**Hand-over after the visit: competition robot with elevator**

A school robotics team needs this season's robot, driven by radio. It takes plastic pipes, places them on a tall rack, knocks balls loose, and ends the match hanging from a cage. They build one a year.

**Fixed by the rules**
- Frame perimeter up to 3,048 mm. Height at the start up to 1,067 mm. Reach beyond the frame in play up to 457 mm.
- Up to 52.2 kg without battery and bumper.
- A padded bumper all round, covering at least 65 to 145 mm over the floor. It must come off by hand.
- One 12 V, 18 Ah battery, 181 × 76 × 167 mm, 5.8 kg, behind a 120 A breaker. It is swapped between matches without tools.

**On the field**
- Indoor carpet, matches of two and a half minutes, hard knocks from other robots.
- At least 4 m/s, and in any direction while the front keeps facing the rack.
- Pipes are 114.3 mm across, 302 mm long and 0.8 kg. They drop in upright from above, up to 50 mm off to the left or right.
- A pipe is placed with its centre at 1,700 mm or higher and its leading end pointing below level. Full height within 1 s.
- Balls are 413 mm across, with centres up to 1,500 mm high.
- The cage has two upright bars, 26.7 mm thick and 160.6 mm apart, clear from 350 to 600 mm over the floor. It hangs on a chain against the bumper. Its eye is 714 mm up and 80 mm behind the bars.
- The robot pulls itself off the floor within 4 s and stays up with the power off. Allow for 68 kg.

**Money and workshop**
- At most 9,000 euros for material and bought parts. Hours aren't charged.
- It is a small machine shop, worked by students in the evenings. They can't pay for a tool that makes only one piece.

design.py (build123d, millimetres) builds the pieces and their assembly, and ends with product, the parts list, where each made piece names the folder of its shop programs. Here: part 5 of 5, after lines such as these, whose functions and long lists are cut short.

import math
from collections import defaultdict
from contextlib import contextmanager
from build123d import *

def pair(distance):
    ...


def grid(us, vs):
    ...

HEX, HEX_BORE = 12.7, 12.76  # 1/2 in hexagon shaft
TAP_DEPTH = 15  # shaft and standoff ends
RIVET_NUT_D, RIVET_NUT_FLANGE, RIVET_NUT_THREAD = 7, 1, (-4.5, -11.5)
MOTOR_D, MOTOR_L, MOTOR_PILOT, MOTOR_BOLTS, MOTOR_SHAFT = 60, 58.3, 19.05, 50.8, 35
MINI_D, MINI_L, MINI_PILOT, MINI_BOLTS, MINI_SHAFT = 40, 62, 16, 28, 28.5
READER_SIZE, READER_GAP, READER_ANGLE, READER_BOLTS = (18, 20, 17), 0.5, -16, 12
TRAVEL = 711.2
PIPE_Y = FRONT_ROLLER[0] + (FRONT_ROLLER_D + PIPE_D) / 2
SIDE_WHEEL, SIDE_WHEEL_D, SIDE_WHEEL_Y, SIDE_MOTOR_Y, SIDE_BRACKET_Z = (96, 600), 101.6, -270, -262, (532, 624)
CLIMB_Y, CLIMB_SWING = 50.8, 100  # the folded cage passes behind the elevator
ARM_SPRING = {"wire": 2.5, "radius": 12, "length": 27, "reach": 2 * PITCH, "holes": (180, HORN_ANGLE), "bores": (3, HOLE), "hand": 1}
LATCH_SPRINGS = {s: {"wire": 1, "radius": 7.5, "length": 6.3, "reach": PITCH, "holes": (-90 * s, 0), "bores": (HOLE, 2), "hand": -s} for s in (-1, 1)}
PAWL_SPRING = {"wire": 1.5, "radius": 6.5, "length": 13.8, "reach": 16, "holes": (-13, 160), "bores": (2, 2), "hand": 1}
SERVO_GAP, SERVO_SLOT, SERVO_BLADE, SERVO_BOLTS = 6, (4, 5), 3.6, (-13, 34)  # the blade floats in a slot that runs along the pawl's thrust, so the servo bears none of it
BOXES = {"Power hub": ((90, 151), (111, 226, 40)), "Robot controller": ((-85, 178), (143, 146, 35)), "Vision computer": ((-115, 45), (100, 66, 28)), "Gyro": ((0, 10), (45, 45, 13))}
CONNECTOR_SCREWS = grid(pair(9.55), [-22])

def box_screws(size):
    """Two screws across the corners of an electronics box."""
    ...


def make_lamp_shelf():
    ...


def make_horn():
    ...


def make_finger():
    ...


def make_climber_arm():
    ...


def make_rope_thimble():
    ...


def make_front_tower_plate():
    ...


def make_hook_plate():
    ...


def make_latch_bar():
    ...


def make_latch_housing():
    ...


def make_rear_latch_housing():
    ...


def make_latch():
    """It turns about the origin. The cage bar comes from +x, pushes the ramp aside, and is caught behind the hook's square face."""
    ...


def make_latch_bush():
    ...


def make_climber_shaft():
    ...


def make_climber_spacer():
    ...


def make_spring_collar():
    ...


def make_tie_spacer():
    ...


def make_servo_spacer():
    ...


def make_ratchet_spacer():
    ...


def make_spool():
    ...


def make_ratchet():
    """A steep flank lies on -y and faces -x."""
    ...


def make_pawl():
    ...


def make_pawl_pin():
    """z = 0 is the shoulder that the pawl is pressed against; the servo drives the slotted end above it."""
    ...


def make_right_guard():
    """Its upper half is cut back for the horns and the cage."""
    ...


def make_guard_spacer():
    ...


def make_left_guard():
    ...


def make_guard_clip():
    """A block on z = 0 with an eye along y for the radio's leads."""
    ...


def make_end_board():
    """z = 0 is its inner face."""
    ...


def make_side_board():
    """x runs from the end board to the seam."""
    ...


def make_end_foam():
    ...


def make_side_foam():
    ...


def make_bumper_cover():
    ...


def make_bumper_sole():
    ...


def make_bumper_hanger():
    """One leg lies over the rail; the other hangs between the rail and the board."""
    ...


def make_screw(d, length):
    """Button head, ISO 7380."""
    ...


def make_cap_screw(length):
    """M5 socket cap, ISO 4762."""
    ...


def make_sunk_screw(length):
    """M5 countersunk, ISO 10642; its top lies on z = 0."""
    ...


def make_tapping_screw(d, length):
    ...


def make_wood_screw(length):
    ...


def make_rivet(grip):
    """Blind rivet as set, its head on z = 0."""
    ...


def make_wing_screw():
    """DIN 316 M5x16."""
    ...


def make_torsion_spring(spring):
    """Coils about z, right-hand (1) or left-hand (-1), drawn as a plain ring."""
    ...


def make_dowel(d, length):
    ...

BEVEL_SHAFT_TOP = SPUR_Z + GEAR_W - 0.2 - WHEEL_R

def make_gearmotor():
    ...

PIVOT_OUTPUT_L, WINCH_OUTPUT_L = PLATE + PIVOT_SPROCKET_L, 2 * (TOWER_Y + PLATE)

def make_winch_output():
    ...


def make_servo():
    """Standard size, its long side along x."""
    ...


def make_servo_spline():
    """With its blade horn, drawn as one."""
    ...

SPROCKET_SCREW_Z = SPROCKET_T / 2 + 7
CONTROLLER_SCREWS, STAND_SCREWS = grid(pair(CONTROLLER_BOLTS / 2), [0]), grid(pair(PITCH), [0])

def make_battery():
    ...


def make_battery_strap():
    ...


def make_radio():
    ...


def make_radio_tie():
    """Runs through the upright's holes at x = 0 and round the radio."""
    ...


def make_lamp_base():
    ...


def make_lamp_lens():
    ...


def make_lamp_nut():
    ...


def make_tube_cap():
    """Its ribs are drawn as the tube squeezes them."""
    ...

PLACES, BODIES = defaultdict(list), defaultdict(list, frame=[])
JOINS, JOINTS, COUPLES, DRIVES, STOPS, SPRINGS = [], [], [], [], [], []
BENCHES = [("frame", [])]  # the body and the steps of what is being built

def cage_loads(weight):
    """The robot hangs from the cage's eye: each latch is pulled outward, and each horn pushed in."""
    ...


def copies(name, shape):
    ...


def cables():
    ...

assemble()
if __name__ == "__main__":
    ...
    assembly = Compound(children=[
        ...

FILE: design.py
        *copies("Horn", make_horn()),  # Horn
        *copies("Tube cap", make_tube_cap()),  # Tube cap
        *copies("Winch gearmotor", make_gearmotor()),  # Winch gearmotor
        *copies("Winch output", make_winch_output()),  # Winch output
        *copies("Spool", make_spool()),  # Spool
        *copies("Ratchet", make_ratchet()),  # Ratchet
        *copies("Ratchet spacer", make_ratchet_spacer()),  # Ratchet spacer
        *copies("Pawl pin", make_pawl_pin()),  # Pawl pin
        *copies("Pawl", make_pawl()),  # Pawl
        *copies("Pawl spring", make_torsion_spring(PAWL_SPRING)),  # Pawl spring
        *copies("Climber shaft", make_climber_shaft()),  # Climber shaft
        *copies("Climber spacer", make_climber_spacer()),  # Climber spacer
        *copies("Spring collar", make_spring_collar()),  # Spring collar
        *copies("Tie spacer", make_tie_spacer()),  # Tie spacer
        *copies("Arm spring", make_torsion_spring(ARM_SPRING)),  # Arm spring
        *copies("Climber arm", make_climber_arm()),  # Climber arm
        *copies("Rope thimble", make_rope_thimble()),  # Rope thimble
        *copies("Finger", make_finger()),  # Finger
        *copies("Hook plate", make_hook_plate()),  # Hook plate
        *copies("Latch bar", make_latch_bar()),  # Latch bar
        *copies("Latch housing", make_latch_housing()),  # Latch housing
        *copies("Rear latch housing", make_rear_latch_housing()),  # Rear latch housing
        *copies("Latch bush", make_latch_bush()),  # Latch bush
        *copies("Latch", make_latch()),  # Latch
        *copies("Latch spring", make_torsion_spring(LATCH_SPRINGS[-1])),  # Latch spring
        *copies("Rear latch spring", make_torsion_spring(LATCH_SPRINGS[1])),  # Rear latch spring
        *copies("Front tower plate", make_front_tower_plate()),  # Front tower plate
        *copies("Servo spacer", make_servo_spacer()),  # Servo spacer
        *copies("Servo", make_servo()),  # Servo
        *copies("Servo spline", make_servo_spline()),  # Servo spline
        *copies("Lamp shelf", make_lamp_shelf()),  # Lamp shelf
        *copies("Lamp base", make_lamp_base()),  # Lamp base
        *copies("Lamp lens", make_lamp_lens()),  # Lamp lens
        *copies("Lamp nut", make_lamp_nut()),  # Lamp nut
        *copies("Radio", make_radio()),  # Radio
        *copies("Radio tie", make_radio_tie()),  # Radio tie
        *copies("Guard spacer", make_guard_spacer()),  # Guard spacer
        *copies("Right guard", make_right_guard()),  # Right guard
        *copies("Left guard", make_left_guard()),  # Left guard
        *copies("Guard clip", make_guard_clip()),  # Guard clip
        *copies("Battery", make_battery()),  # Battery
        *copies("Battery strap", make_battery_strap()),  # Battery strap
        *copies("End board", make_end_board()),  # End board
        *copies("Side board", make_side_board()),  # Side board
        *copies("Wood screw 4x40", make_wood_screw(40)),  # Wood screw 4x40
        *copies("End foam", make_end_foam()),  # End foam
        *copies("Side foam", make_side_foam()),  # Side foam
        *copies("Bumper cover", make_bumper_cover()),  # Bumper cover
        *copies("Bumper sole", make_bumper_sole()),  # Bumper sole
        *copies("Bumper hanger", make_bumper_hanger()),  # Bumper hanger
        *copies("Wood screw 4x16", make_wood_screw(16)),  # Wood screw 4x16
        *copies("Wing screw", make_wing_screw()),  # Wing screw
        *copies("Cap screw M5x65", make_cap_screw(65)),  # Cap screw M5x65
        *copies("Dowel 5x50", make_dowel(5, 50)),  # Dowel 5x50
        *copies("Rivet 4.8", make_rivet(4.8)),  # Rivet 4.8
        *copies("Rivet 6.0", make_rivet(6.0)),  # Rivet 6.0
        *copies("Rivet 6.2", make_rivet(6.2)),  # Rivet 6.2
        *copies("Rivet 6.4", make_rivet(6.4)),  # Rivet 6.4
        *copies("Rivet 7.6", make_rivet(7.6)),  # Rivet 7.6
        *copies("Rivet 7.9", make_rivet(7.95)),  # Rivet 7.9
        *copies("Rivet 9.6", make_rivet(9.55)),  # Rivet 9.6
        *copies("Screw M3x10", make_screw(3, 10)),  # Screw M3x10
        *copies("Screw M4x8", make_screw(4, 8)),  # Screw M4x8
        *copies("Screw M4x10", make_screw(4, 10)),  # Screw M4x10
        *copies("Screw M4x12", make_screw(4, 12)),  # Screw M4x12
        *copies("Screw M4x16", make_screw(4, 16)),  # Screw M4x16
        *copies("Screw M4x20", make_screw(4, 20)),  # Screw M4x20
        *copies("Screw M4x30", make_screw(4, 30)),  # Screw M4x30
        *copies("Screw M4x35", make_screw(4, 35)),  # Screw M4x35
        *copies("Screw M5x8", make_screw(5, 8)),  # Screw M5x8
        *copies("Screw M5x10", make_screw(5, 10)),  # Screw M5x10
        *copies("Screw M5x12", make_screw(5, 12)),  # Screw M5x12
        *copies("Screw M5x14", make_screw(5, 14)),  # Screw M5x14
        *copies("Screw M5x16", make_screw(5, 16)),  # Screw M5x16
        *copies("Screw M5x20", make_screw(5, 20)),  # Screw M5x20
        *copies("Screw M5x25", make_screw(5, 25)),  # Screw M5x25
        *copies("Screw M5x30", make_screw(5, 30)),  # Screw M5x30
        *copies("Screw M5x35", make_screw(5, 35)),  # Screw M5x35
        *copies("Screw M5x40", make_screw(5, 40)),  # Screw M5x40
        *copies("Screw M5x45", make_screw(5, 45)),  # Screw M5x45
        *copies("Screw M5x50", make_screw(5, 50)),  # Screw M5x50
        *copies("Screw M5x60", make_screw(5, 60)),  # Screw M5x60
        *copies("Sunk screw M5x12", make_sunk_screw(12)),  # Sunk screw M5x12
        *copies("Tapping screw 2.9x9.5", make_tapping_screw(2.9, 9.5)),  # Tapping screw 2.9x9.5
        *copies("Tapping screw 2.9x16", make_tapping_screw(2.9, 16)),  # Tapping screw 2.9x16
        *copies("Tapping screw 4.2x16", make_tapping_screw(4.2, 16)),  # Tapping screw 4.2x16
        *copies("Tapping screw 4.2x19", make_tapping_screw(4.2, 19)),  # Tapping screw 4.2x19
    ])

    MADE = [  # material, finish, pieces
        ("aluminium 6061-T6", "aluminium", "End rail", "Side rail", "Long rail", "Upright", "Stage rail", "Carriage rail", "Base bar", "Stage bar", "Carriage bar",
         "Crossbar", "Strut", "Climber post", "Finger", "Climber arm", "Belly pan", "Tee gusset", "Strut gusset", "Angle bracket", "Lamp shelf", "Bumper hanger",
         "Tube plug", "Comb", "Comb cap", "Stop rod", "Panel post", "Carrier post", "Pivot stop", "Guard spacer", "Cord bar", "Head bar", "Head tie",
         "Hook plate", "Latch", "Spool", "Module spacer", "Axle spacer", "Gearbox post", "Wheel hub", "Turret", "Front shaft", "Bearing retainer",
         "Rear tower plate", "Tower foot", "Latch bar", "Servo spacer"),
        ("aluminium 6061-T6", "#1c1c20 anodised", "Guide block", "Top plate", "Gearbox motor plate", "Gearbox rail plate", "Shaft plate", "Side bracket", "Module plate",
         "Motor plate", "Fork"),
        ("aluminium 6063-T6", "#1c1c20 anodised", "Carrier guide"),
        ("aluminium 6061-T6", "#0f6f8c anodised", "Carriage plate", "Head plate", "Left head plate"),
        ("aluminium 6061-T6", "#10308f anodised", "Light brace"),
        ("aluminium 6061-T6", "#5a6494 anodised", "Horn"),
        ("aluminium 5052-H32", "aluminium", "Stand", "Plug stand", "Battery tray"),
        ("aluminium 7075-T6", "#1c1c20 anodised", "Pivot shaft"),
        ("aluminium 7075-T6", "aluminium", "Rope thimble", "Guide spacer", "Layshaft", "Drive shaft", "Rear shaft", "Climber shaft"),
        ("aluminium 7075-T6", "#4c4e4a anodised", "Steering gear", "First gear", "Second gear"),
        ("case-hardening steel 16MnCr5", "blackened steel", "Motor pinion", "Steering pinion", "Roller pinion", "Drive spur", "Second pinion"),
        ("steel C45", "blackened steel", "Ratchet", "Top shaft"),
        ("alloy steel 42CrMo4", "blackened steel", "Pawl", "Pawl pin"),
        ("phosphor bronze", "bronze", "Sheave bush"),
        ("stainless steel 303", "stainless steel", "Axle", "Bearing spacer", "Latch bush"),
        ("acetal (POM)", "black plastic", "Layshaft spacer", "Sprocket spacer", "Shaft spacer", "Pivot spacer", "Roller spacer", "Roller gear spacer", "Climber spacer",
         "Ratchet spacer", "Top spacer", "Spring collar", "Tie spacer", "Sheave", "Stem strip"),
        ("PC", "clear", "Back panel", "Front tower plate", "Right guard"),
        ("PC", "#706880 clear", "Web", "Ball arm", "Left guard"),
        ("PETG", "#0b45b5 plastic", "Corner cover"),
        ("PETG", "black plastic", "Upper clevis", "Battery chock", "Crush block", "Funnel strip"),
        ("PETG", "#d8d2bc plastic", "Lower clevis", "Sensor box"),
        ("PETG", "#4c6074 plastic", "Cord clamp"),
        ("PETG", "#0f7f9c plastic", "Camera beam", "Cable spool", "Guard clip"),
        ("PETG", "#e0cb12 plastic", "Camera housing", "Camera lid", "Sleeve ring", "Latch housing", "Rear latch housing"),
        ("PETG", "#5a5c80 plastic", "Carrier bracket"),
        ("rubber", "black rubber", "Grip pad"),
        ("plywood", "plywood", "End board", "Side board"),
        ("foam", "grey foam", "End foam", "Side foam"),
        ("fabric", "#0a3cb0 fabric", "Bumper cover", "Bumper sole"),
        ("FR4", "green", "Sensor board"),
    ]
    FOLDERS = {"Upper clevis": "clevis", "Lower clevis": "clevis"}

    def tapped_holes(d, depth, spots, way=-1, z=0):
        return [{"male": False, "d": d, "pitch": {3: 0.5, 4: 0.7, 5: 0.8}[d], "from": [x, y, z], "to": [x, y, z + way * depth]} for x, y in spots]

    def bought(name, finish=None, grams=None, material=None, threads=None, **more):
        return {key: value for key, value in dict(bought=name, finish=finish, grams=grams, material=material, threads=threads, **more).items() if value}

    def small_gearmotor(name, ratio):
        title = f"35 mm brushless motor 12 V 280 W with encoder and {ratio}:1 planetary gearbox"
        return {f"{name} gearmotor": bought(title, "black paint", 258, threads=tapped_holes(4, 9, grid(pair(MINI_BOLTS / 2), [0]))), f"{name} output": bought(title, "steel", 17)}

    def large_gearmotor(name, ratio, length):
        title = f"60 mm brushless motor 12 V 640 W with docked controller, encoder and {ratio}:1 planetary gearbox"
        return {f"{name} gearmotor": bought(title, "#26282e paint", 1070, threads=tapped_holes(5, 12, grid(pair(MOTOR_BOLTS / 2), [0]))), f"{name} output": bought(title, "steel", 70, threads=tapped_holes(5, TAP_DEPTH, [(0, 0)], z=length))}

    def parts_of(title, parts):
        return {name: bought(title, *rest) for name, rest in parts.items()}

    BOUGHT = {
        **{name: bought("ISO7380 " + name.split()[1], "blackened steel") for name in PLACES if name.startswith("Screw")},
        **{name: bought("TAPPING " + name.split()[2], "blackened steel") for name in PLACES if name.startswith("Tapping")},
        **{name: bought("ISO2338 " + name.split()[1]) for name in PLACES if name.startswith("Dowel")},
        **{name: bought(f"blind rivet 4.8 ISO 15977, grip {name.split()[1]}", "aluminium", material="aluminium", set=True) for name in PLACES if name.startswith("Rivet") and name[-1].isdigit()},
        "Cap screw M5x65": bought("ISO4762 M5x65", "blackened steel"), "Carrier end": bought("end link of a cable chain 34 x 20", "black plastic", 5, "PA6"),
        "Lock nut": bought("ISO7040 M5"), "Sunk screw M5x12": bought("ISO10642 M5x12", "blackened steel"), "Washer": bought("ISO7089 M4"), "Set screw": bought("ISO4026 M4x5"),
        **{name: bought("WOOD " + name.split()[2]) for name in PLACES if name.startswith("Wood")},
        "Wing screw": bought("wing screw DIN 316 M5x16", "zinc steel", None, "steel", [{"male": True, "d": 5, "pitch": 0.8, "from": [0, 0, 0], "to": [0, 0, -16]}]),
        "Rivet nut": bought("blind rivet nut M5, flat head", "zinc steel", None, "steel", tapped_holes(5, RIVET_NUT_THREAD[0] - RIVET_NUT_THREAD[1], [(0, 0)], z=RIVET_NUT_THREAD[0]), set=True),
        "Arm spring": bought("torsion spring, music wire 2.5, 21.5 inside, 9 coils, 1.6 N m at 160 degrees", "steel", 30, "spring steel"),
        **{name: bought(f"torsion spring, {hand}-hand, music wire 1, 14 inside, 5 coils, 0.07 N m at 95 degrees", "steel", 2, "spring steel") for name, hand in (("Latch spring", "right"), ("Rear latch spring", "left"))},
        "Pawl spring": bought("torsion spring, music wire 1.5, 11.5 inside, 8 coils, 0.3 N m at 110 degrees", "steel", 5, "spring steel"),
        **parts_of("two-pole battery connector for 13 mm2 cable, socket and plug", {"Battery socket": ("#b81c1c plastic", 40, None, tapped_holes(3, 9, CONNECTOR_SCREWS, 1)), "Battery plug": ("#b81c1c plastic", 40)}),
        "Shaft washer": bought("large washer ISO 7093 M5", "zinc steel", 1.5, "steel"), "Stop pad": bought("FOOT 10x3"), "Home magnet": bought("MAGNET 6x3"), "Guide bearing": bought("BEARING 625"),
        "Bearing 688 inner ring": bought("BEARING 688"), "Bearing 688 outer ring": bought("BEARING 688"),
        "Bearing 698 inner ring": bought("BEARING 698"), "Bearing 698 outer ring": bought("BEARING 698"),
        "Bevel shim": bought("shim ring 8 x 12 x 0.5", "steel", material="steel"), "Fork dowel": bought("ground hollow dowel 6 x 4.2 x 20", "steel", material="steel"),
        **parts_of("flanged shielded ball bearing F688, 8 x 16 x 5", {"Flanged bearing inner ring": ("steel", 1.5, "steel"), "Flanged bearing outer ring": ("steel", 3, "steel")}),
        **parts_of("sealed four-point ball bearing KA027, 69.85 x 82.55 x 6.35", {"Steering bearing inner ring": ("steel", 32, "steel"), "Steering bearing outer ring": ("steel", 36, "steel")}),
        **parts_of("flanged shielded ball bearing FR8, 12.7 hexagon bore", {"Hex bearing inner ring": ("steel", 8, "steel"), "Hex bearing outer ring": ("steel", 15, "steel")}),
        **parts_of("60 mm brushless motor 12 V 400 W with encoder", {"Motor": ("black paint", 300, None, tapped_holes(5, 9, grid(pair(MOTOR_BOLTS / 2), [0]))), "Rotor": ("steel", 125)}),
        **small_gearmotor("Steering", 11), **small_gearmotor("Roller", 4), **small_gearmotor("Side", 16),
        **large_gearmotor("Pivot", 45, PIVOT_OUTPUT_L), **large_gearmotor("Winch", 100, WINCH_OUTPUT_L),
        **parts_of("through-bore absolute encoder 5 V, 12.7 hexagon", {"Encoder": ("#0f8fac plastic", 18), "Encoder hub": ("white plastic", 4)}),
        **parts_of("servo 6 V 2 N m with blade horn, face mount", {"Servo": ("black plastic", 55, None, tapped_holes(4, 7, grid(SERVO_BOLTS, [0]))), "Servo spline": ("steel", 3)}),
        "Bevel gear": bought("hardened bevel gear, module 1.25, 45 teeth", "blackened steel", 75, "steel"),
        "Bevel pinion": bought("hardened bevel pinion with shaft, module 1.25, 15 teeth", "blackened steel", 22, "steel", tapped_holes(4, 10, [(0, 0)], z=BEVEL_SHAFT_TOP)),
        "Tread": bought("rubber wheel tread 76.2 x 22", "black rubber", 35, "rubber"),
        "Magnet ring": bought("radial encoder magnet ring 80 x 76 x 5", "dark grey plastic", 12),
        "Ring reader": bought("absolute ring encoder head 5 V, radial", "black plastic", 8, threads=tapped_holes(3, 7, grid([0], pair(READER_BOLTS / 2)))),
        "Sprocket": bought("sprocket 25, 22 teeth, 12.7 hexagon bore", "blackened steel", 45, "steel", [{"male": False, "d": 4, "pitch": 0.7, "from": [0, 12, SPROCKET_SCREW_Z], "to": [0, HEX_BORE / 2, SPROCKET_SCREW_Z]}]),
        "Chain": bought("roller chain 25H, 316 pitches round, closed by a turnbuckle", "blackened steel", 320, "steel"),
        "Pivot sprocket": bought("sprocket 35, 16 teeth, 12.7 hexagon bore", "#0f7f9c anodised", 40, "aluminium"),
        "Pivot motor sprocket": bought("sprocket 35, 12 teeth, 12.7 hexagon bore", "#0f7f9c anodised", 28, "aluminium"),
        "Pivot chain": bought("roller chain 35, 28 links", "blackened steel", 90, "steel"),
        "Roller motor pulley": bought("timing pulley HTD 3M, 24 teeth, keyed 8 bore", "aluminium", 9, "aluminium"),
        "Roller pulley": bought("timing pulley HTD 3M, 18 teeth, 8 D bore", "aluminium", 5, "aluminium"),
        "Roller belt": bought("timing belt HTD 360-3M-6", "black rubber", 6, "rubber"),
        "Roller sleeve": bought("rubber roller sleeve 19 x 12 x 76", "black rubber", 15, "rubber"),
        "Grip wheel": bought("compliant wheel 41 x 25.4, 12.7 hexagon bore", "#3a1c28 rubber", 22, "rubber"),
        "Side wheel": bought("compliant wheel 101.6 x 25.4, keyed 8 hub", "black rubber", 130, "rubber"),
        "Grommet": bought("rubber grommet for a 16 hole", "black rubber", material="rubber"),
        "Tube cap": bought("ribbed tube insert 25.4 square", "black plastic", 5, "plastic"),
        "Motor controller": bought("brushless motor controller 12 V 60 A, CAN", "black plastic", 113, threads=tapped_holes(4, 9, CONTROLLER_SCREWS, 1)),
        **{name: bought(title, finish, grams, threads=tapped_holes(4, 9, box_screws(BOXES[name][1]), 1)) for name, title, finish, grams in (
            ("Power hub", "power distribution hub 12 V, 20 fused branches up to 40 A and 4 up to 15 A", "#30242c plastic", 620), ("Robot controller", "robot controller 12 V 45 W, CAN and Ethernet", "grey plastic", 330),
            ("Vision computer", "vision computer 12 V 15 W", "black paint", 190), ("Gyro", "CAN gyro 12 V 0.5 W", "black plastic", 30))},
        **parts_of("main breaker switch 12 V 120 A", {"Main breaker": ("#45405c plastic", 125, None, tapped_holes(5, 9, STAND_SCREWS, 1)), "Breaker button": ("#c0283c plastic", 3)}),
        **parts_of("Hall homing sensor 12 V with status lamp", {"Home switch": ("#2c3a40 plastic", 45, None, tapped_holes(5, 9, STAND_SCREWS, 1)), "Home lamp": ("#70ff70 plastic", 1)}),
        **parts_of("amber signal lamp 12 V 1 W, 30 mm panel mount", {"Lamp base": ("#b0301c plastic", 40, None, [{"male": True, "d": 30, "pitch": 1.5, "from": [0, 0, 0], "to": [0, 0, -24]}]), "Lamp lens": ("#ffc890 plastic", 15)}),
        "Lamp nut": bought("panel nut M30x1.5", "black plastic", 4, "plastic", [{"male": False, "d": 30, "pitch": 1.5, "from": [0, 0, 0], "to": [0, 0, 7]}]),
        "Light strip": bought("blue LED strip 12 V 3 W, self-adhesive", "#dcecff plastic", 20),
        "Camera": bought("USB camera module 5 V 1 W", "black plastic", 18),
        "Radio": bought("robot radio 12 V 8 W", "#26282a plastic", 230),
        "Radio tie": bought("cable tie 3 x 250", "black plastic", 1, "PA6", flexible=True),
        "Brace tie": bought("cable tie 4 x 150", "white plastic", 1, "PA6", flexible=True),
        "Crossbar band": bought("hook-and-loop strap 11 wide", "#b8a818 fabric", 3, "fabric"),
        "Battery": bought("sealed lead-acid battery 12 V 18 Ah", "dark grey plastic", 5800),
        "Battery strap": bought("hook-and-loop webbing strap 25 wide", "black fabric", 25, "fabric"),
    }

    product = {
        "name": "Competition robot with elevator",
        "yearly": 1,
        "pieces": {**{name: {"folder": FOLDERS.get(name, name.lower().replace(" ", "_")), "material": material, "finish": finish} for material, finish, *names in MADE for name in names}, **BOUGHT},
        "bodies": dict(BODIES),
        "joins": JOINS,
        "joints": JOINTS,
        "stops": STOPS,
        "couples": COUPLES,
        "drives": DRIVES,
        "springs": SPRINGS,
        # Supply rails
        #   12 V 120 A: battery -> connector -> main breaker (the stop switch: it cuts every drive) -> power hub, in 13 mm2 red and black
        #   12 V 40 A fused, 3.3 mm2 red and black: a controller for each wheel motor (4), steering motor (4) and lift motor (2); the winch's docked controller
        #   12 V fused, red two-core through the cable chain: 40 A in 3.3 mm2 for the pivot's docked controller, 20 A in 1.5 mm2 each for those of rollers and side wheel
        #   12 V 10 A fused: robot controller, vision computer, gyro, light strips, and the radio by its red two-core; its white lead is Ethernet from the robot controller
        #   5 V 2 A and 6 V 2.2 A from the robot controller: climber encoder and pawl servo; 12 V: both signal lamps and the homing sensor
        #   5 V from each motor controller: its motor's encoder (in the black motor lead), the ring reader, the pivot encoder, the pipe sensor
        #   5 V 0.5 A from the vision computer: the camera, by the blue USB lead through the cable chain
        # Yellow is the CAN pair, out and back, so that the bus is one line from the robot controller to the hub.
        # The pawl holds the climb. Disabled, the lift's controllers short their motors, so that it sinks slowly; the breaker is switched off with the lift down.
        "cables": cables(),
        "rolls": {"along": [0, -1, 0], "wheels": [[f"wheel {n}", f"Tread-{n}"] for n in range(1, 5)]},
        "tools": [{"on": "Web-1", "at": [0, round(PIPE_Y, 2), SIDE_WHEEL[1]], "payload_kg": 0.8}],
        "order": BENCHES[0][1],
        "show": [
            {"move": {"roll": 400, "pivot": 45}, "seconds": 1.2},
            {"move": {"rollers": 720, "side wheel": -290}, "seconds": 0.6},
            {"move": {"stage": TRAVEL, "pivot": 120}, "seconds": 1.5},
            {"move": {"rollers": 0, "side wheel": 0}, "seconds": 0.6},
            {"move": {"stage": 0, "pivot": 0, "pawl": 15, **{f"steer {n}": 90 for n in range(1, 5)}}, "seconds": 1.4},
            {"move": {"climber": CLIMB_SWING}, "seconds": 1.2},
            {"move": {"climber": 0}, "seconds": 1.4},
            {"move": {"pawl": 0}, "seconds": 0.2},
        ],
        "spec": {
            "grams": 56000,
            "volts": 12,
            "loads": cage_loads(670),  # 68 kg hang from the cage
        },
    }
